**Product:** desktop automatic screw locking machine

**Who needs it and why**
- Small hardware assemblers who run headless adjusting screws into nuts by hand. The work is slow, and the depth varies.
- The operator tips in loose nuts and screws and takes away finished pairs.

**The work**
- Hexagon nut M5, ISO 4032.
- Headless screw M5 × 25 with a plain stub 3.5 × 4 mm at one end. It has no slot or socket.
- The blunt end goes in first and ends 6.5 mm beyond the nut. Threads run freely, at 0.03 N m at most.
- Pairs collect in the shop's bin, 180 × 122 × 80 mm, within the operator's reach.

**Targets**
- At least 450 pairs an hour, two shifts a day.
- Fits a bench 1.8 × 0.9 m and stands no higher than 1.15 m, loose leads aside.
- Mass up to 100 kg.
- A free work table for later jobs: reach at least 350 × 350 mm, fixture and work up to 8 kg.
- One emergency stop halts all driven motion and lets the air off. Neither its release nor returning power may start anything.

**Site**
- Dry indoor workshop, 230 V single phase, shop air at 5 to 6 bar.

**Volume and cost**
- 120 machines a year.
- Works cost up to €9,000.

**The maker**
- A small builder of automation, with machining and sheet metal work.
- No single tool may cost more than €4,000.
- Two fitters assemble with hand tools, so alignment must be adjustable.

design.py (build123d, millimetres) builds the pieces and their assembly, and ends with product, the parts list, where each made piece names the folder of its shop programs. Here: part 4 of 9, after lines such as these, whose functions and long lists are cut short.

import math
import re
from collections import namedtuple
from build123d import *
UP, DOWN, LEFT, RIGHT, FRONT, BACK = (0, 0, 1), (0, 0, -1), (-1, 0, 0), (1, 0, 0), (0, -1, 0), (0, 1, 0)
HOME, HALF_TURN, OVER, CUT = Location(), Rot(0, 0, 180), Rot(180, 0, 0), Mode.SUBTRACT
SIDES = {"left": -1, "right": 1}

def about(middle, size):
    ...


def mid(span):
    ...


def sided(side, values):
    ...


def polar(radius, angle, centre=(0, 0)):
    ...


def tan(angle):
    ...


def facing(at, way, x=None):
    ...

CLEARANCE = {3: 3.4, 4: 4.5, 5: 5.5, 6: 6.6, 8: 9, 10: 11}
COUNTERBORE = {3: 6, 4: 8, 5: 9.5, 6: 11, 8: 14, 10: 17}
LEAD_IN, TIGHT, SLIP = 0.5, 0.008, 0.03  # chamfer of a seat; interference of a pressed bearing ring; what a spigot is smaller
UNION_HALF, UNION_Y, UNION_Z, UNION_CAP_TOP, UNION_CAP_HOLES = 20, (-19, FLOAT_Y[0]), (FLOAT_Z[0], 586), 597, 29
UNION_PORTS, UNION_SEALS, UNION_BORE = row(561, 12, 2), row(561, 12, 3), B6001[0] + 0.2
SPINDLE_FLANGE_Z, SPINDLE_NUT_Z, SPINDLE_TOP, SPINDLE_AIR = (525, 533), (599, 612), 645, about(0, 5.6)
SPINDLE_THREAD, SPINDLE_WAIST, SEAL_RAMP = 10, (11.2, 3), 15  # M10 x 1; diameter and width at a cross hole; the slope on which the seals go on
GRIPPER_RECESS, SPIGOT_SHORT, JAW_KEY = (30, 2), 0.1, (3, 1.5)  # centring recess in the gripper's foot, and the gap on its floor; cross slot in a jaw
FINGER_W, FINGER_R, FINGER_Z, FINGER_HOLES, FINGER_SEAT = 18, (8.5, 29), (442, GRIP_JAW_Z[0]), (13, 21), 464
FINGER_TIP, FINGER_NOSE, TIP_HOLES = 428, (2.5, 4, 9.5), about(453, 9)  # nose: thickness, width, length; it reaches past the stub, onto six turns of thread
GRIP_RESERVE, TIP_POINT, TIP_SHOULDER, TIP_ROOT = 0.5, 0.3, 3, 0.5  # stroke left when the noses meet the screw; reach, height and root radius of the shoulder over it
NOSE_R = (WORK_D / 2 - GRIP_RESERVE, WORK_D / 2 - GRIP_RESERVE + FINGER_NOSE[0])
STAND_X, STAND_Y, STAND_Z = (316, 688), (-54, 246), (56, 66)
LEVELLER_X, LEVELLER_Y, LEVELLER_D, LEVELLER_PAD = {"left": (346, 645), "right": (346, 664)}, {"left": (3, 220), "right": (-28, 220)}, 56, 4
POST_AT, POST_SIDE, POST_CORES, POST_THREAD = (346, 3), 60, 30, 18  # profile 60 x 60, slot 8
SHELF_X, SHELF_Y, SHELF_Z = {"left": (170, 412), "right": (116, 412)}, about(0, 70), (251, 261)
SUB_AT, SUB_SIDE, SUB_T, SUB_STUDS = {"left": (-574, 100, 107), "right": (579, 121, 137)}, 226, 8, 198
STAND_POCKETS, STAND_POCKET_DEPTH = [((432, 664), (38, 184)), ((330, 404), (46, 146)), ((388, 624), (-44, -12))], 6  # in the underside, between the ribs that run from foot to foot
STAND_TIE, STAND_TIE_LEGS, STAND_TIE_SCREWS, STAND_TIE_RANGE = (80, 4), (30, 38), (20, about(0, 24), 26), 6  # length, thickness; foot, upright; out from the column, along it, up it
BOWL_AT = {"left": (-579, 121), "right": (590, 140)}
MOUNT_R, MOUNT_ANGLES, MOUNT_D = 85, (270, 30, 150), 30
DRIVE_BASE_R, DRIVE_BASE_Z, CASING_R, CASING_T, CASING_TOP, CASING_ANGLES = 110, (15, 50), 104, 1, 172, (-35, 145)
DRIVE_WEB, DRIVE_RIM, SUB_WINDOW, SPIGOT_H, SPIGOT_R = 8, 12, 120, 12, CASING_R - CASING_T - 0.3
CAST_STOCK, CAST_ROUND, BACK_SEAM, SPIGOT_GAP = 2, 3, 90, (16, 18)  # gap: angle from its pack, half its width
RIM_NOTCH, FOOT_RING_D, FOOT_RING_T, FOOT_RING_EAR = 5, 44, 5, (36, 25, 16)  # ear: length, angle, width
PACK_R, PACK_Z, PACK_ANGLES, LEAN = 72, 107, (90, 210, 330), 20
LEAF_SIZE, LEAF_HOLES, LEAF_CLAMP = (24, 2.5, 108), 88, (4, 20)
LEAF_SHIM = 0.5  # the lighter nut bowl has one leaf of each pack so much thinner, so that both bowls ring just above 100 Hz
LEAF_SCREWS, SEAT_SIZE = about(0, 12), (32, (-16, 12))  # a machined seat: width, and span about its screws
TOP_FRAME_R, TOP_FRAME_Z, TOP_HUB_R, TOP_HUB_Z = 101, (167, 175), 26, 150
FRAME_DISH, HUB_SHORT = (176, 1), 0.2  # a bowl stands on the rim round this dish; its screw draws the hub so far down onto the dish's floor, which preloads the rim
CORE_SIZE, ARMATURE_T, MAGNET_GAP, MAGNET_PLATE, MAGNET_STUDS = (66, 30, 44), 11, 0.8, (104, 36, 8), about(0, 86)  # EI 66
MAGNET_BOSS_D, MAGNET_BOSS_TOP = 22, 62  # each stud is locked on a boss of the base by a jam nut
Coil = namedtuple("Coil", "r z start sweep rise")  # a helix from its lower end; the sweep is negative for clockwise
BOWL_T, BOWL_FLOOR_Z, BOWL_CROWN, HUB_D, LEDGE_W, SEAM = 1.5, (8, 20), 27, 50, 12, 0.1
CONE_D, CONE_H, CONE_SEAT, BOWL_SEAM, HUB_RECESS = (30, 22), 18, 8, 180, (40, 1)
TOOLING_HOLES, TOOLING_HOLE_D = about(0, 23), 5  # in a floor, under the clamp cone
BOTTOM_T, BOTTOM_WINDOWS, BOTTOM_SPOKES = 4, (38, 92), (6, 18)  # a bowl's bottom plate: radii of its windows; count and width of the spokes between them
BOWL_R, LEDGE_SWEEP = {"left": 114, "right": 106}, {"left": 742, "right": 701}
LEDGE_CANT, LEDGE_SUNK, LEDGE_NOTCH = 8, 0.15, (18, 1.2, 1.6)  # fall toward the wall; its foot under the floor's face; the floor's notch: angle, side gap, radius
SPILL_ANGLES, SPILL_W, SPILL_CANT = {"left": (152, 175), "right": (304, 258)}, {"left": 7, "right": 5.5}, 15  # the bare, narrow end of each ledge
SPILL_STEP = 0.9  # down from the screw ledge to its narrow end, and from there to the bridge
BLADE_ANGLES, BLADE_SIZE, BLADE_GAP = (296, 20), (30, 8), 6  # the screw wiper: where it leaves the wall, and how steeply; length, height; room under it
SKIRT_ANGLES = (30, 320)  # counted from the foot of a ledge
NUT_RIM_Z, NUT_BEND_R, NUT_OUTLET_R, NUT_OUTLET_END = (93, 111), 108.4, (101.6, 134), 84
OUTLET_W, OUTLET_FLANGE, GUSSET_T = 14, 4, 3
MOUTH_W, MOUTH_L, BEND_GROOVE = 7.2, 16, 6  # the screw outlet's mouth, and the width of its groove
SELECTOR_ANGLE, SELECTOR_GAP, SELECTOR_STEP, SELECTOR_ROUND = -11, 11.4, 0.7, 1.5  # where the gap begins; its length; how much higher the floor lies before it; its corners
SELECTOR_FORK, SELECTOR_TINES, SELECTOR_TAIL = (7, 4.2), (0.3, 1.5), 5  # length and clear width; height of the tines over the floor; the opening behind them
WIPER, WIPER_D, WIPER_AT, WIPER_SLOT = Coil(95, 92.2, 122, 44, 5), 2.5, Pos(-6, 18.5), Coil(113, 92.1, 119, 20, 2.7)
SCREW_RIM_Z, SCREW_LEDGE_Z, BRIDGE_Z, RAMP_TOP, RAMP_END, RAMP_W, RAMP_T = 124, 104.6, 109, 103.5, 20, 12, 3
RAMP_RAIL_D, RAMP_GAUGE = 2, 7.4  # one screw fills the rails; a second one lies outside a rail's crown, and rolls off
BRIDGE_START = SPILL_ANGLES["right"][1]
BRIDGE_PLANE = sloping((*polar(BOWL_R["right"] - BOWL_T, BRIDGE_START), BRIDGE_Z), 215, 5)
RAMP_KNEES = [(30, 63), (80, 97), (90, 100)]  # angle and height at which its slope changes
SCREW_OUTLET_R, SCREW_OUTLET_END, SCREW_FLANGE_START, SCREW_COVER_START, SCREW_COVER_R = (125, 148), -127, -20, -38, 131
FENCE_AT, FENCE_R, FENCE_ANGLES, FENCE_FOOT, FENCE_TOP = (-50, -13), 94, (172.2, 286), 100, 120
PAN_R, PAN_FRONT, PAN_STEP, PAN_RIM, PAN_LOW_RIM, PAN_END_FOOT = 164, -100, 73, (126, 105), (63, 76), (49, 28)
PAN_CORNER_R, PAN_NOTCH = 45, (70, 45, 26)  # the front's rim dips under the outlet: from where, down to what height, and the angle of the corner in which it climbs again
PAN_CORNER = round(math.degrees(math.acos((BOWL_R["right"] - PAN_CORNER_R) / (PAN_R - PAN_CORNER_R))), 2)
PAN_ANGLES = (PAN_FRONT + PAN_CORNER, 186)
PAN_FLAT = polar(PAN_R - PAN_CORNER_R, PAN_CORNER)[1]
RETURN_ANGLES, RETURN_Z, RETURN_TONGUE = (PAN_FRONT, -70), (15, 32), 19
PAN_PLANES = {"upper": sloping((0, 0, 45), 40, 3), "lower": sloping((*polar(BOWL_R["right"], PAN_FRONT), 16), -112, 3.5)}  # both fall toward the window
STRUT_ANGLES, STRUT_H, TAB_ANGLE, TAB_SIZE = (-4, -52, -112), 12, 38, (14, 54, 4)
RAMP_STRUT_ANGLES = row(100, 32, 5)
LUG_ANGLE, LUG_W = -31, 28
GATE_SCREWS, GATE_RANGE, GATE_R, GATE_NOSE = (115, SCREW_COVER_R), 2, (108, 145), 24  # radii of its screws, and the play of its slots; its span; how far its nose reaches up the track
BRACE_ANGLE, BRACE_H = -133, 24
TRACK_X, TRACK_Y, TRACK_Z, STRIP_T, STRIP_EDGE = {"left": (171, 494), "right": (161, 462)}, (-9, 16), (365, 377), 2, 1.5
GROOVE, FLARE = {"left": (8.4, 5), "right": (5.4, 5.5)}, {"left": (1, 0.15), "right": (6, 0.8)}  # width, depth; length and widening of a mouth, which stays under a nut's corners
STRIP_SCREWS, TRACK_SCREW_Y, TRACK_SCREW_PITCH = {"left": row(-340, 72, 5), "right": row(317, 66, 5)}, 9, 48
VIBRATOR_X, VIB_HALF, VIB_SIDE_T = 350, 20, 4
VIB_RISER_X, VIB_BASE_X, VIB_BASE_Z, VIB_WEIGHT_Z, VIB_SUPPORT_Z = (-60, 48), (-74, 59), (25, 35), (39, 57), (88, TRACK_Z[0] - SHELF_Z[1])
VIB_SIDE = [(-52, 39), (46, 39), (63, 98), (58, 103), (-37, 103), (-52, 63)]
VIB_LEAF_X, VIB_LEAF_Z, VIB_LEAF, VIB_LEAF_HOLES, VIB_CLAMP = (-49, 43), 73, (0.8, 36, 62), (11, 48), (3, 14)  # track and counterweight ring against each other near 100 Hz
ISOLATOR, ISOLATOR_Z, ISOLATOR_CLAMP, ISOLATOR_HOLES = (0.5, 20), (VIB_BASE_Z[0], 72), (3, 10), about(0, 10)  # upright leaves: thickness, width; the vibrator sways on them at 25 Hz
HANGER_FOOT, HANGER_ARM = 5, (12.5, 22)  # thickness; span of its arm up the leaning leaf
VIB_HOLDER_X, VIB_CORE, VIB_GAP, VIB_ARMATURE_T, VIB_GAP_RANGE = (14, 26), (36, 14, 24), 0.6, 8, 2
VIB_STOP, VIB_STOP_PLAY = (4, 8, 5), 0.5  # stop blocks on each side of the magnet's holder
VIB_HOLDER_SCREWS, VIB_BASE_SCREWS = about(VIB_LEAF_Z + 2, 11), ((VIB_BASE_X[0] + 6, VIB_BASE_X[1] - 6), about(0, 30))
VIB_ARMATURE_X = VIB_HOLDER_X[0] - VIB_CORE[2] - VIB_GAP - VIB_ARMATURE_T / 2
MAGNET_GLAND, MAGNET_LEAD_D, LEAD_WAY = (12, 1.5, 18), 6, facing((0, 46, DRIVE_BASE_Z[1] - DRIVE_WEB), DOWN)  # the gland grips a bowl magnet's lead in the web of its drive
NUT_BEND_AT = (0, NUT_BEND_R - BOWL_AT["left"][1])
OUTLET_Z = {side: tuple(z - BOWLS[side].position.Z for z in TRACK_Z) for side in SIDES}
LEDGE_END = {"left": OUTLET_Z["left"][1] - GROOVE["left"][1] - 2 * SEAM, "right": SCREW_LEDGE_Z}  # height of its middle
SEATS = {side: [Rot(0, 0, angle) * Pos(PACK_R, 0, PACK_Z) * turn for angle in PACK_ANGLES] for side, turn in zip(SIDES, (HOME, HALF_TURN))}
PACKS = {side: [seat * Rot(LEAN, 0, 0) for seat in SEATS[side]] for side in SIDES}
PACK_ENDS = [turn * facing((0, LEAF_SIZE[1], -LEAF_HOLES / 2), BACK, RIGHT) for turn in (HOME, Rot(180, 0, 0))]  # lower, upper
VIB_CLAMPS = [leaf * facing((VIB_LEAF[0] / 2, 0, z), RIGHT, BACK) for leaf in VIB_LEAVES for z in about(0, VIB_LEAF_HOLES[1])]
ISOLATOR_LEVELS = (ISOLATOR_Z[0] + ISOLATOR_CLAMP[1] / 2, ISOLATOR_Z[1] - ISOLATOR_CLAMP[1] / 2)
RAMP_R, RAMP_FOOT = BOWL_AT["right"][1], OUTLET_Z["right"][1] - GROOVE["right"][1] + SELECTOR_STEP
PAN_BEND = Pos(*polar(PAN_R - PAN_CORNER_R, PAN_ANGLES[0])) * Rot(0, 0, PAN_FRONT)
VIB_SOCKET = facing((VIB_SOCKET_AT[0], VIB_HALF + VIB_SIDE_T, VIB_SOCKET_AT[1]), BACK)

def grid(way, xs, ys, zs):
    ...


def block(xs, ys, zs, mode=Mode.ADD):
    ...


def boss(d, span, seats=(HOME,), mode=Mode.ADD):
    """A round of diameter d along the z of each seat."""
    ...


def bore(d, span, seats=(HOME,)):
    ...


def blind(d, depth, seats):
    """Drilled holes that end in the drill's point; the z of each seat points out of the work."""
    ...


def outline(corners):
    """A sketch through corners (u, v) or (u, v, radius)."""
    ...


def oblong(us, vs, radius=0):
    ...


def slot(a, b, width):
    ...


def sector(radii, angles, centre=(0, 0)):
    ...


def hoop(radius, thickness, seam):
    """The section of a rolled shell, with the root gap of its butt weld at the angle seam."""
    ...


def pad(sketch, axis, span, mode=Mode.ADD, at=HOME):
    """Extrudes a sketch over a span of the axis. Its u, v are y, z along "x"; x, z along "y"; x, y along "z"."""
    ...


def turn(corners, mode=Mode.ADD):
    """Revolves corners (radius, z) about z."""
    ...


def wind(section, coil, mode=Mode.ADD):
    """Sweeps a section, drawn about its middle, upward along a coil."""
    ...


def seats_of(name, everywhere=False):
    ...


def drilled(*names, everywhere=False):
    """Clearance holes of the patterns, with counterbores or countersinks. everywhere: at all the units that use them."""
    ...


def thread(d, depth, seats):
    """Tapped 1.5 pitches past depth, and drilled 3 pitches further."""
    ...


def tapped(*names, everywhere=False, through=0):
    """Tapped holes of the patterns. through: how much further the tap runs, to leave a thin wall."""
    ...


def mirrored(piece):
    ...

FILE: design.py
def make_spindle_nut():
    with BuildPart() as part:
        boss(28, SPINDLE_NUT_Z)
        chamfer(part.edges().filter_by(GeomType.CIRCLE), 1)
        boss(16, (UNION_Z[1], SPINDLE_NUT_Z[0]))
        bore(SPINDLE_THREAD, SPINDLE_NUT_Z)  # M10 x 1
        bore(UNION_BORE, (UNION_Z[1], SPINDLE_NUT_Z[0]))
        blind(4.2, 4, [facing((*polar(14, angle), mid(SPINDLE_NUT_Z)), (*polar(1, angle), 0)) for angle in range(45, 360, 90)])  # for a pin spanner
        bore(4, (-6, 5), seats_of("spindle lock"))  # M4
    return part.part


def make_finger():
    """Along x from the tool axis. Its tenon lies in the jaw's cross slot, so the three noses close on the axis."""
    (inner, outer), half = FINGER_R, FINGER_W / 2
    with BuildPart() as part:
        pad(outline([(inner, -half), (outer, -half, 2), (outer, half, 2), (inner, half)]), "z", FINGER_Z)
        block(about(mid(FINGER_HOLES), JAW_KEY[0] - SLIP), about(0, FINGER_W), (FINGER_Z[1], FINGER_Z[1] + JAW_KEY[1]))
        drilled("fingers", "finger tips")
    return part.part


def make_finger_tip():
    """The three noses squeeze the screw and turn it, and their pointed shoulders bear on its end; they are changed when worn, or for another size."""
    (face, back), half, (_, width, length) = NOSE_R, FINGER_W / 2, FINGER_NOSE
    shoulder, root, flank = FINGER_TIP + length, FINGER_TIP + length + TIP_SHOULDER, TIP_POINT + half / tan(60)
    with BuildPart() as part:
        block((0, FINGER_R[0]), about(0, FINGER_W), (root, FINGER_Z[1]))
        pad(outline([(0, root), (0, shoulder), (face, shoulder, TIP_ROOT), (face, FINGER_TIP), (back, FINGER_TIP), (back, root)]), "y", about(0, width))
        fillet(part.edges().filter_by_position(Axis.Z, *about(root, 0.1)).filter_by_position(Axis.X, face, back + 0.1), TIP_ROOT)
        pad(outline([(TIP_POINT, 0), (flank, -half), (FINGER_R[0], -half), (FINGER_R[0], half), (flank, half)]), "z", (FINGER_TIP, FINGER_Z[1]), Mode.INTERSECT)
        tapped("finger tips")
    return part.part


# ---- Feeder stands
def stand_plate(side):
    with BuildPart() as part:
        pad(oblong(sided(side, STAND_X), STAND_Y, 3), "z", STAND_Z)
        for xs, ys in STAND_POCKETS:
            pad(oblong(sided(side, xs), ys, 11), "z", (STAND_Z[0], STAND_Z[0] + STAND_POCKET_DEPTH), CUT)
        bore(12, STAND_Z, grid(UP, sided(side, LEVELLER_X[side]), LEVELLER_Y[side], 0))  # M12
        drilled(f"{side} post foot", f"{side} stand earth")
        tapped(f"{side} studs", f"{side} controller", through=4)
        tapped("tie to stand", everywhere=True, through=1)
    return part.part


def make_left_stand_plate():
    return stand_plate("left")


def make_right_stand_plate():
    return stand_plate("right")


def make_stand_tie():
    """Bolts a stand to its column, so that its nest stays in the plane of the tool. Its slots let the stand be levelled and lined up first."""
    (length, t), (foot, upright) = STAND_TIE, STAND_TIE_LEGS
    with BuildPart() as part:
        pad(outline([(0, 0, 2 * t), (foot, 0), (foot, t), (t, t, t), (t, upright), (0, upright)]), "y", about(0, length))
        for _, y, z in (seat.position for seat in seats_of("tie to column")):
            pad(slot(*((y, level) for level in about(z, STAND_TIE_RANGE)), CLEARANCE[5]), "x", (0, t), CUT)
        for x, y, _ in (seat.position for seat in seats_of("tie to stand")):
            pad(slot(*((x, along) for along in about(y, STAND_TIE_RANGE)), CLEARANCE[5]), "z", (0, t), CUT)
    return part.part


def sub_plate(side):
    """On the axis of its bowl."""
    x, y = (SUB_AT[side][k] - BOWL_AT[side][k] for k in (0, 1))
    with BuildPart() as part:
        pad(oblong(about(x, SUB_SIDE), about(y, SUB_SIDE), 2), "z", (-SUB_T, 0))
        bore(CLEARANCE[8], (-SUB_T, 0), grid(UP, about(x, SUB_STUDS), about(y, SUB_STUDS), 0))
        bore(SUB_WINDOW, (-SUB_T, 0))
        drilled("mounts")
        tapped("foot ring", through=2)
    return part.part


def make_left_sub_plate():
    return sub_plate("left")


def make_right_sub_plate():
    return sub_plate("right")


def make_foot_ring():
    """Locates the front foot of a bowl drive, so that the outlet stays in line with its track."""
    (length, _, width), zs = FOOT_RING_EAR, (0, FOOT_RING_T)
    with BuildPart() as part:
        with BuildSketch() as plate:
            Circle(FOOT_RING_D / 2)
            add(slot((0, 0), (length, 0), width))
            fillet(plate.vertices().filter_by_position(Axis.X, 0, FOOT_RING_D / 2 - 0.1), 8)
        extrude(amount=FOOT_RING_T)
        bore(MOUNT_D + 0.5, zs)
        bore(CLEARANCE[6], zs, [Pos(length, 0)])
    return part.part


def post_section():
    face, half_slot = POST_SIDE / 2, [(4.1, 0), (4.1, 2.2), (8.25, 2.2), (8.25, 4.5), (3.75, 9)]  # slot B8: across, depth
    groove = outline([(u, face - v) for u, v in half_slot] + [(-u, face - v) for u, v in half_slot[::-1]])
    with BuildSketch() as section:
        RectangleRounded(POST_SIDE, POST_SIDE, 2)
        with Locations(*(Rot(0, 0, angle) * Pos(x, 0) for angle in range(0, 360, 90) for x in about(0, POST_CORES))):
            add(groove, mode=CUT)
        for angle in (0, 90):
            RectangleRounded(36, 16, 2, angle, mode=CUT)
            RectangleRounded(55, 9, 2, angle, mode=CUT)
        with GridLocations(POST_CORES, POST_CORES, 2, 2):
            Circle(6.8 / 2, mode=CUT)
    return section.sketch


def make_post():
    zs, cores = (STAND_Z[1], SHELF_Z[0]), grid(UP, about(0, POST_CORES), about(0, POST_CORES), 0)
    with BuildPart() as part:
        pad(post_section(), "z", zs)
        bore(8, (zs[0], zs[0] + POST_THREAD), cores)  # M8
        bore(8, (zs[1] - POST_THREAD, zs[1]), cores)
    return part.part


def shelf(side, upright):
    with BuildPart() as part:
        block(sided(side, SHELF_X[side]), SHELF_Y, SHELF_Z)
        drilled(f"{side} post head", "vibrator riser", upright, everywhere=True)
        tapped("vibrator base", everywhere=True, through=1)
        tapped("shelf ties", "throttles", everywhere=True)
    return part.part


def make_left_shelf():
    return shelf("left", "nut upright")


def make_right_shelf():
    return shelf("right", "screw upright")


# ---- Bowl drives
def seat_y(z):
    """Where the leaning seat of a leaf pack lies, at a height counted from the pack's middle."""
    return -LEAF_SIZE[1] / math.cos(math.radians(LEAN)) - z * tan(LEAN)


def cast_lugs(part, flip, level):
    """Three lugs for the leaf packs, on the face at this level: standing on the base, or, flipped, hanging from the top frame."""
    foot, top = -abs(level - PACK_Z), -33
    for seat in SEATS["left"]:
        loft([seat * flip * Pos(0, 0, z) * oblong(about(0, LEAF_SIZE[0] + more), (-13 - more / 2, seat_y(z) + CAST_STOCK), 2) for z, more in ((foot, 5), (top, 3))])
    face = part.faces().filter_by(Plane.XY).filter_by_position(Axis.Z, *about(level, 0.1)).sort_by(SortBy.AREA)[-1]
    fillet([edge for wire in face.inner_wires() for edge in wire.edges()], CAST_ROUND)


def spring_seats(end):
    for pack in PACKS["left"]:
        pad(oblong(about(0, SEAT_SIZE[0]), SEAT_SIZE[1]), "z", (-2 * LEAF_SIZE[1], 0), CUT, pack * end)


def drive_base_hollow():
    """Between the rim and the three pads for the rubber mounts."""
    with BuildPart() as hollow:
        for z, draft in ((DRIVE_BASE_Z[0] - CAST_STOCK, 0), (DRIVE_BASE_Z[1] - DRIVE_WEB, 1)):
            with BuildSketch(Plane.XY.offset(z)) as level:
                Circle(DRIVE_BASE_R - DRIVE_RIM - draft)
                with PolarLocations(DRIVE_BASE_R, len(MOUNT_ANGLES)):
                    SlotCenterToCenter(2 * (DRIVE_BASE_R - MOUNT_R), MOUNT_D + 2 + 2 * draft, mode=CUT)
                fillet([corner for corner in level.vertices() if corner.center().length > DRIVE_BASE_R - DRIVE_RIM - 2], 8 - draft)
        loft(ruled=True)
        fillet(hollow.edges().group_by(Axis.Z)[-1], CAST_ROUND)
    return hollow.part.rotate(Axis.Z, MOUNT_ANGLES[0])


def rim_notch():
    with BuildPart() as notch:
        loft([Pos(0, 0, z) * oblong((SPIGOT_R - draft, DRIVE_BASE_R + 10), about(0, 2 * (SPIGOT_GAP[1] - 4 + draft)), CAST_ROUND + 1)
              for z, draft in zip(about(DRIVE_BASE_Z[1], 2 * RIM_NOTCH), (0, 0.5))])
        fillet(notch.edges().group_by(Axis.Z)[0], CAST_ROUND)
    return notch.part


def magnet_boss():
    r, foot, top = MAGNET_BOSS_D / 2, DRIVE_BASE_Z[1], MAGNET_BOSS_TOP + CAST_STOCK
    with BuildPart() as part:
        turn([(0, top), (r, top, 1.5), (r + 0.5, foot, CAST_ROUND), (r + 4, foot), (r + 4, foot - 1), (0, foot - 1)])
    return part.part


def drive_base_casting():
    """In front of each seat the spigot for the casing has a gap and the rim a notch, for cutter and key."""
    top, r, spigot, hollow, notch, stud_boss = DRIVE_BASE_Z[1], DRIVE_BASE_R, SPIGOT_R + CAST_STOCK, drive_base_hollow(), rim_notch(), magnet_boss()
    bottom, crest, (ahead, half) = DRIVE_BASE_Z[0] - CAST_STOCK, top + SPIGOT_H + CAST_STOCK, SPIGOT_GAP
    gap = outline([(-half, top + CAST_ROUND + 0.5, CAST_ROUND), (half, top + CAST_ROUND + 0.5, CAST_ROUND), (half + 2, crest + 1), (-half - 2, crest + 1)])
    with BuildPart() as part:
        turn([(0, bottom), (r - 1, bottom, CAST_ROUND), (r, top - RIM_NOTCH), (r - 0.2, top, CAST_ROUND), (spigot + 0.3, top, 1.5), (spigot, crest), (SPIGOT_R - 6, crest), (SPIGOT_R - 7, top, CAST_ROUND), (0, top)])
        add(hollow, mode=CUT)
        cast_lugs(part, HOME, top)
        with Locations(*grid(UP, MAGNET_STUDS, 0, 0)):
            add(stud_boss)
        for angle in PACK_ANGLES:
            pad(gap, "x", (SPIGOT_R - 11, r), CUT, Rot(0, 0, angle + ahead))
            add(Rot(0, 0, angle + ahead) * notch, mode=CUT)
    return part.part


def make_left_drive_base():
    (bottom, top), crest = DRIVE_BASE_Z, DRIVE_BASE_Z[1] + SPIGOT_H
    with BuildPart() as part:
        add(drive_base_casting())
        bore(2 * DRIVE_BASE_R, (0, bottom))
        turn([(DRIVE_BASE_R, top), (SPIGOT_R, top), (SPIGOT_R, crest - 1), (SPIGOT_R - 1, crest), (SPIGOT_R - 8, crest), (SPIGOT_R - 8, crest + 5), (DRIVE_BASE_R, crest + 5)], CUT)
        bore(MAGNET_BOSS_D + 2, (0, CAST_STOCK), grid(UP, MAGNET_STUDS, 0, MAGNET_BOSS_TOP))
        spring_seats(PACK_ENDS[0])
        bore(MAGNET_GLAND[0], (-DRIVE_WEB, 0), [LEAD_WAY])  # M12 x 1.5
        tapped("left packs")
        tapped("magnet studs", "left casing", through=2)
        thread(6, 10, [facing((*polar(MOUNT_R, angle), bottom), DOWN) for angle in MOUNT_ANGLES])
    return part.part


def make_right_drive_base():
    return mirrored(make_left_drive_base())


def top_frame_casting():
    r, (under, top), hub = TOP_FRAME_R + CAST_STOCK, (TOP_FRAME_Z[0], TOP_FRAME_Z[1] + CAST_STOCK), TOP_HUB_Z - CAST_STOCK
    with BuildPart() as part:
        turn([(0, top), (r + 0.3, top), (r, under, 2), (TOP_HUB_R + 1, under), (TOP_HUB_R, hub, 2), (0, hub)])
        cast_lugs(part, OVER, under)
    return part.part


def make_left_top_frame():
    with BuildPart() as part:
        add(top_frame_casting())
        boss(2 * TOP_FRAME_R, (PACK_Z, TOP_FRAME_Z[1]), mode=Mode.INTERSECT)
        bore(3 * TOP_HUB_R, (PACK_Z, TOP_HUB_Z))
        bore(FRAME_DISH[0], (TOP_FRAME_Z[1] - FRAME_DISH[1], TOP_FRAME_Z[1]))
        spring_seats(PACK_ENDS[1])
        tapped("left packs", "bowl armature")
        tapped("bowl", through=8)
    return part.part


def make_right_top_frame():
    return mirrored(make_left_top_frame())


def make_drive_casing():
    zs = (DRIVE_BASE_Z[1], CASING_TOP)
    with BuildPart() as part:
        pad(hoop(CASING_R, CASING_T, BACK_SEAM), "z", zs)
        bore(CLEARANCE[4], about(0, 2 * CASING_R + 2), [facing((0, 0, zs[0] + 6), RIGHT)])
    return part.part


def bowl_leaf(thickness):
    with BuildPart() as part:
        pad(oblong(about(0, LEAF_SIZE[0]), about(0, LEAF_SIZE[2]), 2), "y", (0, thickness))
        bore(CLEARANCE[6], (0, thickness), grid(BACK, LEAF_SCREWS, 0, about(0, LEAF_HOLES)))
    return part.part


def make_bowl_leaf_spring():
    return bowl_leaf(LEAF_SIZE[1])


def make_bowl_tuning_spring():
    return bowl_leaf(LEAF_SIZE[1] - LEAF_SHIM)


def bowl_leaf_plate(thickness):
    with BuildPart() as part:
        pad(oblong(about(0, LEAF_SIZE[0]), about(0, LEAF_CLAMP[1]), 2), "z", (0, thickness))
        bore(CLEARANCE[6], (0, thickness), grid(UP, LEAF_SCREWS, 0, 0))
    return part.part


def make_bowl_leaf_clamp():
    return bowl_leaf_plate(LEAF_CLAMP[0])


def make_bowl_shim():
    return bowl_leaf_plate(LEAF_SHIM)


def e_core(width, stack, height):
    """E laminations, legs up; the middle leg is a third of the width."""
    with BuildPart() as part:
        block(about(0, width), about(0, stack), (0, height))
        for side in SIDES:
            block(sided(side, (width / 6, width / 3)), about(0, stack), (width / 6, height), CUT)
    return part.part


def e_coil(width, stack, height):
    build, zs = width / 6 - 0.5, (width / 6, height - 1)
    with BuildPart() as part:
        pad(oblong(about(0, width / 3 + 2 * build), about(0, stack + 2 * build), build), "z", zs)
        pad(oblong(about(0, width / 3 + 1), about(0, stack + 1), 1), "z", zs, CUT)
    return part.part


def make_bowl_magnet_core():
    return e_core(*CORE_SIZE)


def make_bowl_magnet_coil():
    return e_coil(*CORE_SIZE)


def make_bowl_magnet_plate():
    zs = (-MAGNET_PLATE[2], 0)
    with BuildPart() as part:
        pad(oblong(about(0, MAGNET_PLATE[0]), about(0, MAGNET_PLATE[1]), 8), "z", zs)
        bore(CLEARANCE[8], zs, grid(UP, MAGNET_STUDS, 0, 0))
    return part.part


def make_bowl_armature():
    with BuildPart() as part:
        block(about(0, CORE_SIZE[0]), about(0, CORE_SIZE[1]), (TOP_HUB_Z - ARMATURE_T, TOP_HUB_Z))
        drilled("bowl armature")
    return part.part


# ---- Bowls
def make_bowl_hub():
    zs = (HUB_SHORT - FRAME_DISH[1], BOWL_FLOOR_Z[1] - BOWL_T)
    with BuildPart() as part:
        boss(HUB_D, zs)
        bore(CLEARANCE[10], zs)
        bore(HUB_RECESS[0], (zs[0], zs[0] + HUB_RECESS[1]))  # it bears on its rim, so that the bowl doesn't creep round
    return part.part


def bowl_bottom(side):
    """Welded to hub and wall, it seats the bowl on the rim of the top frame, so that the thin floor carries only the parts."""
    (count, width), zs = BOTTOM_SPOKES, (0, BOTTOM_T)
    with BuildSketch() as windows:
        Circle(BOTTOM_WINDOWS[1])
        Circle(BOTTOM_WINDOWS[0], mode=CUT)
        with PolarLocations(mid(BOTTOM_WINDOWS), count):
            Rectangle(BOTTOM_WINDOWS[1], width, mode=CUT)
        fillet(windows.vertices(), 8)
    with BuildPart() as part:
        boss(2 * (BOWL_R[side] - BOWL_T - SEAM), zs)
        bore(HUB_D + 2 * SEAM, zs)
        pad(windows.sketch, "z", zs, CUT)
    return part.part


def make_nut_bowl_bottom():
    return bowl_bottom("left")


def make_screw_bowl_bottom():
    return bowl_bottom("right")


def make_clamp_cone():
    hole, recess = CLEARANCE[10] / 2, COUNTERBORE[10] / 2
    with BuildPart() as part:
        turn([(hole, 0), (CONE_D[0] / 2, 0), (CONE_D[1] / 2, CONE_H), (recess, CONE_H), (recess, CONE_SEAT), (hole, CONE_SEAT)])
    return part.part


def bowl_floor_line(side):
    (low, high), rim = BOWL_FLOOR_Z, BOWL_R[side] - BOWL_T - SEAM
    return [(CLEARANCE[10] / 2, high), (BOWL_CROWN, high, 10), (rim, low)]


def floor_level(side, radius):
    _, (crown, high, _), (rim, low) = bowl_floor_line(side)
    return high - (high - low) * (radius - crown) / (rim - crown)


def ledge_notch(side):
    coil, (length, gap, radius) = ledge_coil(side), LEDGE_NOTCH
    inner = coil.r - LEDGE_W / 2 - gap
    with BuildSketch() as notch:
        add(sector((inner, BOWL_R[side] + 3), sorted(coil.start - SIDES[side] * angle for angle in (-math.degrees(SEAM / inner), length))))
        fillet(notch.vertices().sort_by_distance((0, 0, 0))[:2], radius)
    return notch.sketch


def bowl_floor(side):
    """It falls right to the wall. The foot of the ledge is let into it and welded flush, so that the parts meet no step."""
    top, notch = bowl_floor_line(side), ledge_notch(side)
    with BuildPart() as part:
        turn(top + [(r, z - BOWL_T, *blend) for r, z, *blend in top[::-1]])
        pad(notch, "z", (0, BOWL_FLOOR_Z[1]), CUT)
        bore(TOOLING_HOLE_D, BOWL_FLOOR_Z, grid(UP, TOOLING_HOLES, 0, 0))
    return part.part


def make_nut_bowl_floor():
    return bowl_floor("left")


def make_screw_bowl_floor():
    return bowl_floor("right")


def on_strip(coil, cant, outward, before_ends):
    """Places on a wound strip, so far out from its middle and so many degrees before its end; y runs along it."""
    hand, rise = math.copysign(1, coil.sweep), coil.rise / abs(coil.sweep)
    tilt = Rot(hand * math.degrees(math.atan(math.degrees(rise) / (coil.r + outward))), 0, 0) * Rot(0, cant, 0)
    return [Rot(0, 0, coil.start + coil.sweep - hand * angle) * Pos(coil.r, 0, coil.z + coil.rise - rise * angle) * tilt * Pos(outward, 0, BOWL_T / 2) for angle in before_ends]


def on_ledge(side, inset, before_ends):
    return on_strip(ledge_coil(side), LEDGE_CANT, LEDGE_W / 2 - inset, before_ends)


def on_floor(side, radius, count):
    """A ring of places on a bowl's conical floor."""
    z = floor_level(side, radius)
    fall = math.degrees(math.atan(z - floor_level(side, radius + 1)))
    return [Rot(0, 0, 360 * k / count) * Pos(radius, 0, z) * Rot(0, fall, 0) for k in range(count)]


def on_ramp(angles):
    """Places between the rails of the screw ramp's upper stretch; y runs along it."""
    coil = ramp_coils()[-1]
    tilt = Rot(math.degrees(math.atan(coil.rise / math.radians(coil.sweep) / coil.r)), 0, 0)
    return [Rot(0, 0, angle) * Pos(coil.r, 0, coil.z + RAMP_T / 2 + coil.rise * (angle - coil.start) / coil.sweep) * tilt for angle in angles]

def ledge_coil(side):
    end_angle, end_z, sweep_by, r = SPILL_ANGLES[side][0], LEDGE_END[side], -SIDES[side] * LEDGE_SWEEP[side], BOWL_R[side] - BOWL_T - SEAM - LEDGE_W / 2
    foot = floor_level(side, r) - LEDGE_SUNK
    return Coil(r, foot - BOWL_T / 2, end_angle - sweep_by, sweep_by, end_z - foot)


def ledge_pitch(side):
    return 360 * ledge_coil(side).rise / LEDGE_SWEEP[side]


def spill_coil(side):
    """In the nut bowl its outer edge ends just over the floor of the outlet; in the screw bowl it begins a step under the ledge."""
    (start, end), (_, fall), hand = SPILL_ANGLES[side], polar(SPILL_W[side] / 2, SPILL_CANT), -SIDES[side]
    rise = ledge_pitch(side) * abs(end - start) / 360
    foot = OUTLET_Z[side][1] - GROOVE[side][1] + SEAM + fall - rise if side == "left" else LEDGE_END[side] - SPILL_STEP
    return Coil(BOWL_R[side] - BOWL_T - SEAM - SPILL_W[side] / 2, foot - BOWL_T / 2, start + hand * SEAM / 2, end - start - hand * SEAM, rise)


def canted_strip(width, cant):
    return Rot(0, 0, -cant) * oblong(about(0, width), about(0, BOWL_T))


def bowl_ledge(side):
    """A flat strip wound on edge, up the inside of the wall; its cant keeps the parts against the wall."""
    with BuildPart() as part:
        wind(canted_strip(LEDGE_W, LEDGE_CANT), ledge_coil(side))
    return part.part


def make_spill_ledge():
    """A nut that lies flat settles here with a flat on the wall; what the wiper has pushed inward drops off its edge."""
    with BuildPart() as part:
        wind(canted_strip(SPILL_W["left"], SPILL_CANT), spill_coil("left"))
    return part.part


def make_screw_spill_ledge():
    """It bears the row of screws at the wall; the second row drops back a turn."""
    with BuildPart() as part:
        wind(canted_strip(SPILL_W["right"], SPILL_CANT), spill_coil("right"))
    return part.part


def blade_place():
    """The screw wiper's root on the wall; x runs along its lower edge, which climbs with the ledge."""
    coil, (angle, inward) = spill_coil("right"), BLADE_ANGLES
    z = coil.z + BOWL_T / 2 + coil.rise * (angle - coil.start) / coil.sweep + BLADE_GAP
    climb = math.degrees(math.atan(coil.rise / math.radians(-coil.sweep) / coil.r))
    return Rot(0, 0, angle) * Pos(BOWL_R["right"] - BOWL_T - 3 * SEAM, 0, z) * Rot(0, 0, -90 - inward) * Rot(0, -climb, 0)


def make_screw_wiper():
    """One lying screw passes under it; it turns those that stand or ride off the ledge. Its weld is dressed flush with the wall."""
    with BuildPart() as part:
        pad(oblong((0, BLADE_SIZE[0]), (0, BLADE_SIZE[1]), 0.5), "y", (-BOWL_T, 0))
    return part.part


def make_nut_bowl_ledge():
    return bowl_ledge("left")


def make_screw_bowl_ledge():
    return bowl_ledge("right")


def skirt_span(side):
    """Inside radius and angles of the skirt under a ledge."""
    coil = ledge_coil(side)
    first = min(coil.start - SIDES[side] * angle for angle in SKIRT_ANGLES) % 360
    return coil.r - LEDGE_W / 2 + 0.5, (first, first + SKIRT_ANGLES[1] - SKIRT_ANGLES[0])


def ledge_skirt(side):
    """Shuts the wedge between the floor and the ledge's first turn, where parts would jam."""
    coil, (r, angles), pitch = ledge_coil(side), skirt_span(side), ledge_pitch(side)
    turns, foot, under = (SKIRT_ANGLES[1] + 10) / 360, round(floor_level(side, r) + SEAM / 2, 1), coil.z + (coil.r - r - BOWL_T) * tan(LEDGE_CANT) - BOWL_T / 2 - SEAM
    with BuildPart() as part:
        pad(sector((r, r + BOWL_T), angles), "z", (foot, foot + pitch - 2))
        wind(oblong((-3, 3), (0, pitch)), Coil(r, under, coil.start, math.copysign(360 * turns, coil.sweep), pitch * turns), CUT)
    return part.part


def make_nut_bowl_skirt():
    return ledge_skirt("left")


def make_screw_bowl_skirt():
    return ledge_skirt("right")


def make_nut_bowl_wall():
    """Its rim climbs with the ledge, and drops under the outlet."""
    r, (low, high) = BOWL_R["left"], NUT_RIM_Z
    with BuildPart() as part:
        pad(hoop(r, BOWL_T, BOWL_SEAM), "z", (0, high + 1))
        wind(oblong((-5, 3), (0, high - low + 3)), Coil(r, low, -92, 274, high - low), CUT)
        block((-r - 1, 0), (-r - 1, 0), (OUTLET_Z["left"][0], high + 1), CUT)
        wind(oblong((-3, 3), about(0, WIPER_D + 2 * SEAM)), WIPER_SLOT, CUT)
    return part.part


def make_wiper():
    """It comes out of the wall, keeps 5.5 over the ledge's bare end, and pushes the nuts that stand or ride on others past the edge of the spill ledge."""
    wire = Circle(WIPER_D / 2)
    with BuildPart() as part:
        wind(wire, WIPER)
    return part.part


def outlet_band(radii, angles, centre, end):
    """An arc that runs on straight along x from the bowl's front."""
    return sector(radii, angles, centre) + oblong((0, end), [centre[1] - r for r in radii])


def nut_outlet_band(radii):
    return outlet_band(radii, (180, 270), NUT_BEND_AT, NUT_OUTLET_END) + oblong([-r for r in radii], (NUT_BEND_AT[1], 0))


def screw_outlet_band(radii, start=RAMP_END):
    return outlet_band(radii, (-90, start), (0, 0), SCREW_OUTLET_END)


def screw_outlet_rail():
    return screw_outlet_band((SCREW_OUTLET_R[1] - OUTLET_W, SCREW_OUTLET_R[1]))


def screw_outlet_blank():
    """The rail, with the flange that takes gate plate and cover."""
    return screw_outlet_rail() + screw_outlet_band(SCREW_OUTLET_R, SCREW_FLANGE_START)


def groove_stretch(start, length, width=BEND_GROOVE):
    """A stretch of the screw outlet's groove, counted from the selector's near edge."""
    return sector(about(RAMP_R, width), [SELECTOR_ANGLE - math.degrees(u / RAMP_R) for u in (start + length, start)])


def selector_opening(between):
    """The gap and the opening behind the fork, joined by a way of this width."""
    fork = SELECTOR_FORK[0]
    windows = [groove_stretch(0, SELECTOR_GAP), groove_stretch(SELECTOR_GAP + fork, SELECTOR_TAIL)]
    way = groove_stretch(SELECTOR_GAP / 2, fork + (SELECTOR_GAP + SELECTOR_TAIL) / 2, between)
    with BuildSketch() as sketch:
        add(windows)
        fillet(sketch.vertices(), SELECTOR_ROUND)
        add(way)
    return sketch.sketch


def nut_outlet_apron():
    """Inside the wall, where the nuts come down level before they enter the groove."""
    r = BOWL_R["left"] - BOWL_T - SEAM
    return sector((r - SPILL_W["left"], r), (SPILL_ANGLES["left"][1], 180))


def make_nut_outlet():
    """Its groove guides the nuts by their flats from its very mouth: it has no funnel in which their corners could wedge."""
    (width, depth), zs = GROOVE["left"], OUTLET_Z["left"]
    with BuildPart() as part:
        pad(nut_outlet_band(NUT_OUTLET_R), "z", (zs[1] - OUTLET_FLANGE, zs[1]))
        pad(nut_outlet_band((NUT_OUTLET_R[0], NUT_BEND_R + OUTLET_W / 2)), "z", zs)
        pad(nut_outlet_apron(), "z", (zs[0], zs[1] - depth))
        pad(nut_outlet_band(about(NUT_BEND_R, width)), "z", (zs[1] - depth, zs[1]), CUT)
        tapped("left outlet", through=8)
    return part.part


def make_outlet_gusset():
    """Ties the flange of the nut outlet to the bowl's wall."""
    with BuildPart() as part:
        pad(oblong((-NUT_OUTLET_R[1], -BOWL_R["left"] - SEAM), (OUTLET_Z["left"][1] - OUTLET_FLANGE, NUT_RIM_Z[1] - 3), 2), "y", (0, GUSSET_T))
    return part.part


def make_nut_outlet_cover():
    top = OUTLET_Z["left"][1]
    with BuildPart() as part:
        pad(outlet_band((NUT_BEND_R + STRIP_EDGE, NUT_OUTLET_R[1]), (180, 270), NUT_BEND_AT, NUT_OUTLET_END), "z", (top, top + STRIP_T))
        drilled("left outlet")
    return part.part


def make_screw_bowl_wall():
    r = BOWL_R["right"]
    with BuildPart() as gap:
        pad(sector((r - 5, r + 5), (180, BRIDGE_START)), "z", (FENCE_FOOT, SCREW_RIM_Z))
        split(bisect_by=BRIDGE_PLANE.offset(-BOWL_T - SEAM), keep=Keep.TOP)
    with BuildPart() as part:
        pad(hoop(r, BOWL_T, BOWL_SEAM), "z", (0, SCREW_RIM_Z))
        add(gap.part, mode=CUT)
        pad(sector((r - 5, r + 5), RETURN_ANGLES), "z", RETURN_Z, CUT)  # screws return here from the pan
    return part.part


def sheet_under(plane):
    split(bisect_by=plane, keep=Keep.BOTTOM)
    split(bisect_by=plane.offset(-BOWL_T), keep=Keep.TOP)


def make_screw_bridge():
    """It falls outward: the screws roll against the fence, which leads them over the wall and drops them between the ramp's rails."""
    inner, (x, y), zs = BOWL_R["right"] - BOWL_T - LEDGE_W, FENCE_AT, (FENCE_FOOT, SCREW_RIM_Z)
    edge, rail = FENCE_R - SEAM, RAMP_R - (RAMP_GAUGE + RAMP_RAIL_D + SEAM) / 2
    with BuildPart() as part:
        boss(2 * edge, zs, [Pos(x, y, 0)])
        pad(outline([(0, -SEAM), (-PAN_R, -SEAM), (-PAN_R, -PAN_R), polar(PAN_R, BRIDGE_START - SEAM)]), "z", zs, Mode.INTERSECT)
        bore(2 * inner, zs)
        pad(sector((rail - 5, rail), (175, 181)), "z", zs)  # a tab for the weld to the inner rail
        sheet_under(BRIDGE_PLANE)
    return part.part


def make_screw_fence():
    with BuildPart() as part:
        pad(sector((FENCE_R, FENCE_R + BOWL_T), FENCE_ANGLES, FENCE_AT), "z", (FENCE_FOOT, FENCE_TOP))
    return part.part


def ramp_coils(edge=0):
    """The stretches of the ramp's strip, or of the wire on its inner (-1) or outer (1) edge, from the foot upward."""
    r, lift = RAMP_R + edge * RAMP_GAUGE / 2, RAMP_RAIL_D / 2 + SEAM if edge else -RAMP_T / 2
    knees = [(RAMP_END, RAMP_FOOT), *RAMP_KNEES, (180, RAMP_TOP)]
    return [Coil(r, low + lift, start, end - start, high - low) for (start, low), (end, high) in zip(knees, knees[1:])]


def ramp_struts():
    """Places of the struts that carry the ramp: each meets its underside with the downhill edge."""
    places = []
    for angle in RAMP_STRUT_ANGLES:
        edge = angle - math.degrees(BOWL_T / (2 * RAMP_R - RAMP_W))
        coil = next(coil for coil in ramp_coils() if edge < coil.start + coil.sweep)
        places.append(Rot(0, 0, angle) * Pos(0, 0, coil.z - RAMP_T / 2 + coil.rise * (edge - coil.start) / coil.sweep - OUTLET_Z["right"][0]))
    return places


def make_screw_ramp():
    """Screws that lie across its rails or beside another drop into the pan; the rest slide down behind the bowl in single file."""
    with BuildPart() as part:
        for coil in ramp_coils():
            wind(oblong(about(0, RAMP_W), about(0, RAMP_T)), coil)
    return part.part


def ramp_rail(edge):
    wire = Circle(RAMP_RAIL_D / 2)
    with BuildPart() as part:
        for coil in ramp_coils(edge):
            wind(wire, coil)
    return part.part


def make_inner_ramp_rail():
    return ramp_rail(-1)


def make_outer_ramp_rail():
    return ramp_rail(1)


def make_screw_outlet():
    """Its selector passes only the screws that come blunt end first."""
    (width, depth), zs, (fork, clear) = GROOVE["right"], OUTLET_Z["right"], SELECTOR_FORK
    mouth, tines = [(MOUTH_W / 2, 0), (width / 2 - 0.5, -MOUTH_L)], [zs[1] - depth + z for z in SELECTOR_TINES]
    with BuildPart() as part:
        pad(screw_outlet_blank(), "z", (zs[1] - OUTLET_FLANGE, zs[1]))
        pad(screw_outlet_rail(), "z", zs)
        pad(screw_outlet_band(about(RAMP_R, BEND_GROOVE)), "z", (RAMP_FOOT, zs[1]), CUT)
        pad(outline(mouth + [(-u, v) for u, v in mouth[::-1]]), "z", (RAMP_FOOT, zs[1]), CUT, Rot(0, 0, RAMP_END) * Pos(RAMP_R, 0))
        pad(screw_outlet_band(about(RAMP_R, BEND_GROOVE), SELECTOR_ANGLE - 2), "z", (zs[1] - depth, zs[1]), CUT)
        pad(selector_opening(BEND_GROOVE), "z", zs, CUT)
        pad(groove_stretch(SELECTOR_GAP - 2, fork + 4), "z", tines)
        pad(selector_opening(clear), "z", zs, CUT)
        tapped("right outlet", "gate", through=8)
    return part.part


def make_screw_outlet_cover():
    top = OUTLET_Z["right"][1]
    with BuildPart() as part:
        pad(screw_outlet_band((SCREW_OUTLET_R[0], RAMP_R - STRIP_EDGE), SCREW_COVER_START), "z", (top, top + STRIP_T))
        drilled("right outlet")
    return part.part


def make_outlet_strut():
    r, top = BOWL_R["right"], OUTLET_Z["right"][0]
    with BuildPart() as part:
        pad(outline([(r, top - STRUT_H), (SCREW_OUTLET_R[1], top - 4), (SCREW_OUTLET_R[1], top), (r, top)]), "y", about(0, BOWL_T))
    return part.part


def make_outlet_lug():
    """Lies flush with the outlet, carries the twist of the bowl into it, and is the gate plate's seat."""
    zs = (OUTLET_Z["right"][1] - OUTLET_FLANGE, OUTLET_Z["right"][1])
    with BuildPart() as part:
        pad(sector((BOWL_R["right"] + SEAM, SCREW_OUTLET_R[0] - SEAM), about(LUG_ANGLE, 60)), "z", zs)
        pad(oblong((0, PAN_R), about(0, LUG_W)), "z", zs, Mode.INTERSECT, Rot(0, 0, LUG_ANGLE))
        tapped("gate", through=1)
    return part.part


def make_gate_plate():
    """It spans the groove behind the selector: its slanted nose turns a screw that rides on others off into the pan. Two slots set it."""
    (inner, outer), half, flange, top = GATE_R, LUG_W / 2, SCREW_OUTLET_R[0] - 2, OUTLET_Z["right"][1]
    zs = (top, top + STRIP_T)
    with BuildPart() as part:
        pad(outline([(inner, -half, 2), (outer, -half, 2), (outer, -half / 2, 10), (SCREW_COVER_R + 2, GATE_NOSE, 4), (flange, GATE_NOSE, 4), (flange, half, 2), (inner, half, 2)]), "z", zs)
        for r in GATE_SCREWS:
            pad(slot(*((x, 0) for x in about(r, GATE_RANGE)), CLEARANCE[3]), "z", zs, CUT)
    return part.part


def make_wall_brace():
    """Ties the straight end of the screw outlet to the bowl's wall."""
    r, (foot, top) = BOWL_R["right"], OUTLET_Z["right"]
    tip = SCREW_OUTLET_R[0] / -math.sin(math.radians(BRACE_ANGLE))
    with BuildPart() as part:
        pad(outline([(r, foot - 6), (tip, foot), (tip, top), (r, foot - 6 + BRACE_H)]), "y", (-BOWL_T, 0))
    return part.part


def make_upper_pan_floor():
    with BuildPart() as part:
        pad(sector((BOWL_R["right"] + SEAM, PAN_R), (PAN_STEP, PAN_ANGLES[1])), "z", (0, BRIDGE_Z))
        sheet_under(PAN_PLANES["upper"])
    return part.part


def make_pan_floor():
    """Its lowest point lies at the window into the bowl."""
    zs = (0, BRIDGE_Z)
    with BuildPart() as part:
        pad(sector((BOWL_R["right"] + SEAM, PAN_R), (PAN_FRONT, PAN_STEP + 1)), "z", zs)
        pad(oblong((PAN_CORNER_R, PAN_R), (-PAN_R, 0)) + sector((PAN_CORNER_R, PAN_R), (0, PAN_CORNER - 1)), "z", zs, CUT, PAN_BEND)
        sheet_under(PAN_PLANES["lower"])
    return part.part


def make_pan_riser():
    """Shuts the step between the two floors of the pan."""
    with BuildPart() as part:
        pad(oblong((BOWL_R["right"] + SEAM, PAN_R), (0, BRIDGE_Z)), "y", (0, BOWL_T), at=Rot(0, 0, PAN_STEP))
        split(bisect_by=PAN_PLANES["lower"], keep=Keep.TOP)
        split(bisect_by=PAN_PLANES["upper"].offset(-BOWL_T), keep=Keep.BOTTOM)
    return part.part


def make_pan_wall():
    """Its rim falls with the ramp, and steps down where the screws have been sorted."""
    radii, across, (x, y) = (PAN_R - BOWL_T, PAN_R), about(0, 2 * PAN_R + 2), polar(PAN_R + 3, PAN_STEP)
    front, above = polar(PAN_R + 3, PAN_ANGLES[0])[1], PAN_RIM[0] + 1
    with BuildPart() as low:
        pad(sector(radii, (PAN_ANGLES[0], PAN_STEP)), "z", (0, PAN_RIM[0]))
        pad(outline([(front, PAN_LOW_RIM[0]), (y, PAN_LOW_RIM[1]), (y, above), (front, above)]), "x", across, CUT)
        split(bisect_by=PAN_PLANES["lower"], keep=Keep.TOP)
    with BuildPart() as part:
        pad(sector(radii, (PAN_STEP, PAN_ANGLES[1])), "z", (0, PAN_RIM[0]))
        pad(outline([(across[0], PAN_RIM[0]), (x, PAN_RIM[1]), (x, above), (across[0], above)]), "y", across, CUT)
        split(bisect_by=PAN_PLANES["upper"], keep=Keep.TOP)
        add(low.part)
    return part.part


def make_pan_front():
    """Built about the axis of its round corner, from which it runs to the bowl's wall as a tangent. Its tongue goes through the window, and scrapes the screws back in."""
    (dip, low, climb), xs, high = PAN_NOTCH, (PAN_CORNER_R - BOWL_T, PAN_CORNER_R), PAN_LOW_RIM[0]
    tongue, under = RETURN_Z[1] - SEAM, OUTLET_Z["right"][0] - 1
    side = [(0, 0), (PAN_FLAT, 0), (PAN_FLAT, low), (dip, under), (RETURN_TONGUE, under), (RETURN_TONGUE, tongue), (0, tongue)]
    with BuildPart() as part:
        pad(sector(xs, (0, PAN_CORNER - SEAM)), "z", (0, high))
        wind(oblong((-5, 3), (0, high)), Coil(PAN_CORNER_R, low, 0, climb, high - low + 1), CUT)
        pad(outline([(y - PAN_FLAT, z) for y, z in side]), "x", xs)
        split(bisect_by=Plane(PAN_BEND.inverse() * PAN_PLANES["lower"].location), keep=Keep.TOP)
    return part.part


def make_pan_end():
    """Its foot slopes down to the bowl's wall, as a gusset under the pan."""
    r, fence, (outer, inner) = BOWL_R["right"], FENCE_R + BOWL_T - FENCE_AT[0] + 1.5, PAN_END_FOOT
    with BuildPart() as part:
        pad(outline([(r, inner), (PAN_R, outer), (PAN_R, SCREW_RIM_Z), (fence, SCREW_RIM_Z), (fence, FENCE_FOOT), (r, FENCE_FOOT)]), "y", (0, BOWL_T), at=Rot(0, 0, PAN_ANGLES[1]))
    return part.part


def make_bowl_tab():
    """Slotted, for an air jet or a level feeler."""
    (w, h, t), foot = TAB_SIZE, SCREW_RIM_Z - 16
    xs = (BOWL_R["right"], BOWL_R["right"] + t)
    with BuildPart() as part:
        pad(oblong(about(0, w), (foot, foot + h), 3), "x", xs)
        pad(slot((0, foot + 24), (0, foot + h - 8), 5), "x", xs, CUT)
    return part.part


# ---- Straight tracks and their vibrators
def make_vibrator_riser():
    ys = about(0, 2 * (VIB_HALF + VIB_SIDE_T))
    with BuildPart() as part:
        block(VIB_RISER_X, ys, (0, VIB_BASE_Z[0]))
        bore(6, ys, grid(BACK, about(-12, 29), 0, 17))
        tapped("vibrator riser")
    return part.part


def make_vibrator_base():
    with BuildPart() as part:
        pad(oblong(VIB_BASE_X, about(0, 2 * (VIB_HALF + VIB_SIDE_T)), 2), "z", VIB_BASE_Z)
        drilled("vibrator base")
        tapped("isolators")
    return part.part


def make_isolating_leaf_spring():
    """Soft along the track, stiff across it and upright: the counterweight swings freely against the track, and the shelf stays still."""
    t, width = ISOLATOR
    with BuildPart() as part:
        pad(oblong(about(0, width), ISOLATOR_Z, 1), "z", (0, t))
        bore(CLEARANCE[3], (0, t), grid(UP, ISOLATOR_HOLES, ISOLATOR_LEVELS, 0))
    return part.part


def make_isolator_clamp():
    t, height = ISOLATOR_CLAMP
    with BuildPart() as part:
        pad(oblong(about(0, ISOLATOR[1]), about(0, height), 1), "z", (0, t))
        bore(CLEARANCE[3], (0, t), grid(UP, ISOLATOR_HOLES, 0, 0))
    return part.part


def hanger(k):
    """Screwed to the counterweight with the foot of a leaning leaf, it reaches out to the top of an upright one."""
    clamp, end, top = VIB_CLAMPS[2 * k], VIB_BASE_X[k], ISOLATOR_Z[1]
    inward, start = -math.copysign(1, end), clamp.position - Vector(polar(VIB_CLAMP[1] / 2, LEAN)[1], 0, polar(VIB_CLAMP[1] / 2, LEAN)[0])

    def on_leaf(out, along):
        at = start + Plane(clamp).z_dir * (VIB_CLAMP[0] + out)
        return polar(along, 90 - LEAN, (at.X, at.Z))

    with BuildPart() as part:
        pad(outline([on_leaf(0, 0), on_leaf(HANGER_FOOT, 0), (*on_leaf(HANGER_FOOT, HANGER_ARM[0]), 2.6), (end, top - ISOLATOR_CLAMP[1]), (end, top), (end + inward * 12, top), on_leaf(0, HANGER_ARM[1])]),
            "y", about(0, ISOLATOR[1]))
        drilled("hangers")
        tapped("isolators")
    return part.part


def make_inner_hanger():
    return hanger(0)


def make_outer_hanger():
    return hanger(1)


def between_leaves(zs):
    """The side of a block whose leaning ends take the two leaves."""
    skin = VIB_LEAF[0] / 2 / math.cos(math.radians(LEAN))
    front, back = VIB_LEAF_X[0] + skin, VIB_LEAF_X[1] - skin
    return outline([(x + (z - VIB_LEAF_Z) * tan(LEAN), z) for x, z in ((front, zs[0]), (back, zs[0]), (back, zs[1]), (front, zs[1]))])


def make_counterweight():
    with BuildPart() as part:
        pad(between_leaves(VIB_WEIGHT_Z), "y", about(0, 2 * VIB_HALF))
        tapped("hangers", "side plates")
    return part.part


def make_track_support():
    """Its stop blocks straddle the magnet's holder: a knock can't overbend the leaves, and the armature can't strike the core."""
    span = VIB_HOLDER_X[1] - VIB_HOLDER_X[0] + 2 * VIB_STOP_PLAY + VIB_STOP[0]
    with BuildPart() as part:
        pad(between_leaves(VIB_SUPPORT_Z), "y", about(0, VIB_LEAF[1]))
        with Locations((mid(VIB_HOLDER_X), 0, VIB_SUPPORT_Z[0] - VIB_STOP[2] / 2)), GridLocations(span, VIB_LEAF[1] - VIB_STOP[1], 2, 2):
            Box(*VIB_STOP)
        thread(4, 9, grid(UP, about(0, TRACK_SCREW_PITCH), about(0, 2 * TRACK_SCREW_Y), VIB_SUPPORT_Z[1]))
        drilled("track armature")
        tapped("track leaves")
    return part.part


def make_track_leaf_spring():
    with BuildPart() as part:
        pad(oblong(about(0, VIB_LEAF[1]), about(0, VIB_LEAF[2]), 1), "x", about(0, VIB_LEAF[0]))
        bore(CLEARANCE[4], about(0, VIB_LEAF[0]), grid(RIGHT, 0, *map(about, (0, 0), VIB_LEAF_HOLES)))
    return part.part


def make_track_leaf_clamp():
    with BuildPart() as part:
        pad(oblong(about(0, VIB_LEAF[1]), about(0, VIB_CLAMP[1]), 1), "z", (0, VIB_CLAMP[0]))
        bore(CLEARANCE[4], (0, VIB_CLAMP[0]), grid(UP, about(0, VIB_LEAF_HOLES[0]), 0, 0))
    return part.part


def make_vibrator_side_plate():
    ys = (VIB_HALF, VIB_HALF + VIB_SIDE_T)
    with BuildPart() as part:
        pad(outline([(x, z, 2) for x, z in VIB_SIDE]), "y", ys)
        pad(slot(*((VIB_HOLDER_X[0] - VIB_CORE[2], z) for z in about(VIB_LEAF_Z + 5, 16)), 4), "y", ys, CUT)  # for a feeler gauge at the magnet's gap
        for z in VIB_HOLDER_SCREWS:  # the magnet is shifted in these to set the gap, which centres it between the stop blocks
            pad(slot(*((x, z) for x in about(mid(VIB_HOLDER_X), VIB_GAP_RANGE)), CLEARANCE[4]), "y", ys, CUT)
        drilled("side plates")
    return part.part


def make_vibrator_socket_plate():
    with BuildPart() as part:
        add(make_vibrator_side_plate())
        bore(12, (-VIB_SIDE_T, 0), [VIB_SOCKET])  # M12 x 1
    return part.part


def make_track_magnet_holder():
    with BuildPart() as part:
        block(VIB_HOLDER_X, about(0, 2 * VIB_HALF), about(VIB_LEAF_Z, 25))
        block(VIB_HOLDER_X, about(0, 10), (VIB_LEAF_Z + VIB_CORE[1] / 2, VIB_SUPPORT_Z[0]), CUT)  # for the coil's wires
        tapped("magnet holder")
    return part.part


def make_track_magnet_core():
    return e_core(*VIB_CORE)


def make_track_magnet_coil():
    return e_coil(*VIB_CORE)


def make_track_armature():
    with BuildPart() as part:
        block(about(VIB_ARMATURE_X, VIB_ARMATURE_T), about(0, VIB_CORE[0]), (VIB_LEAF_Z - 10, VIB_SUPPORT_Z[0]))
        tapped("track armature")
    return part.part
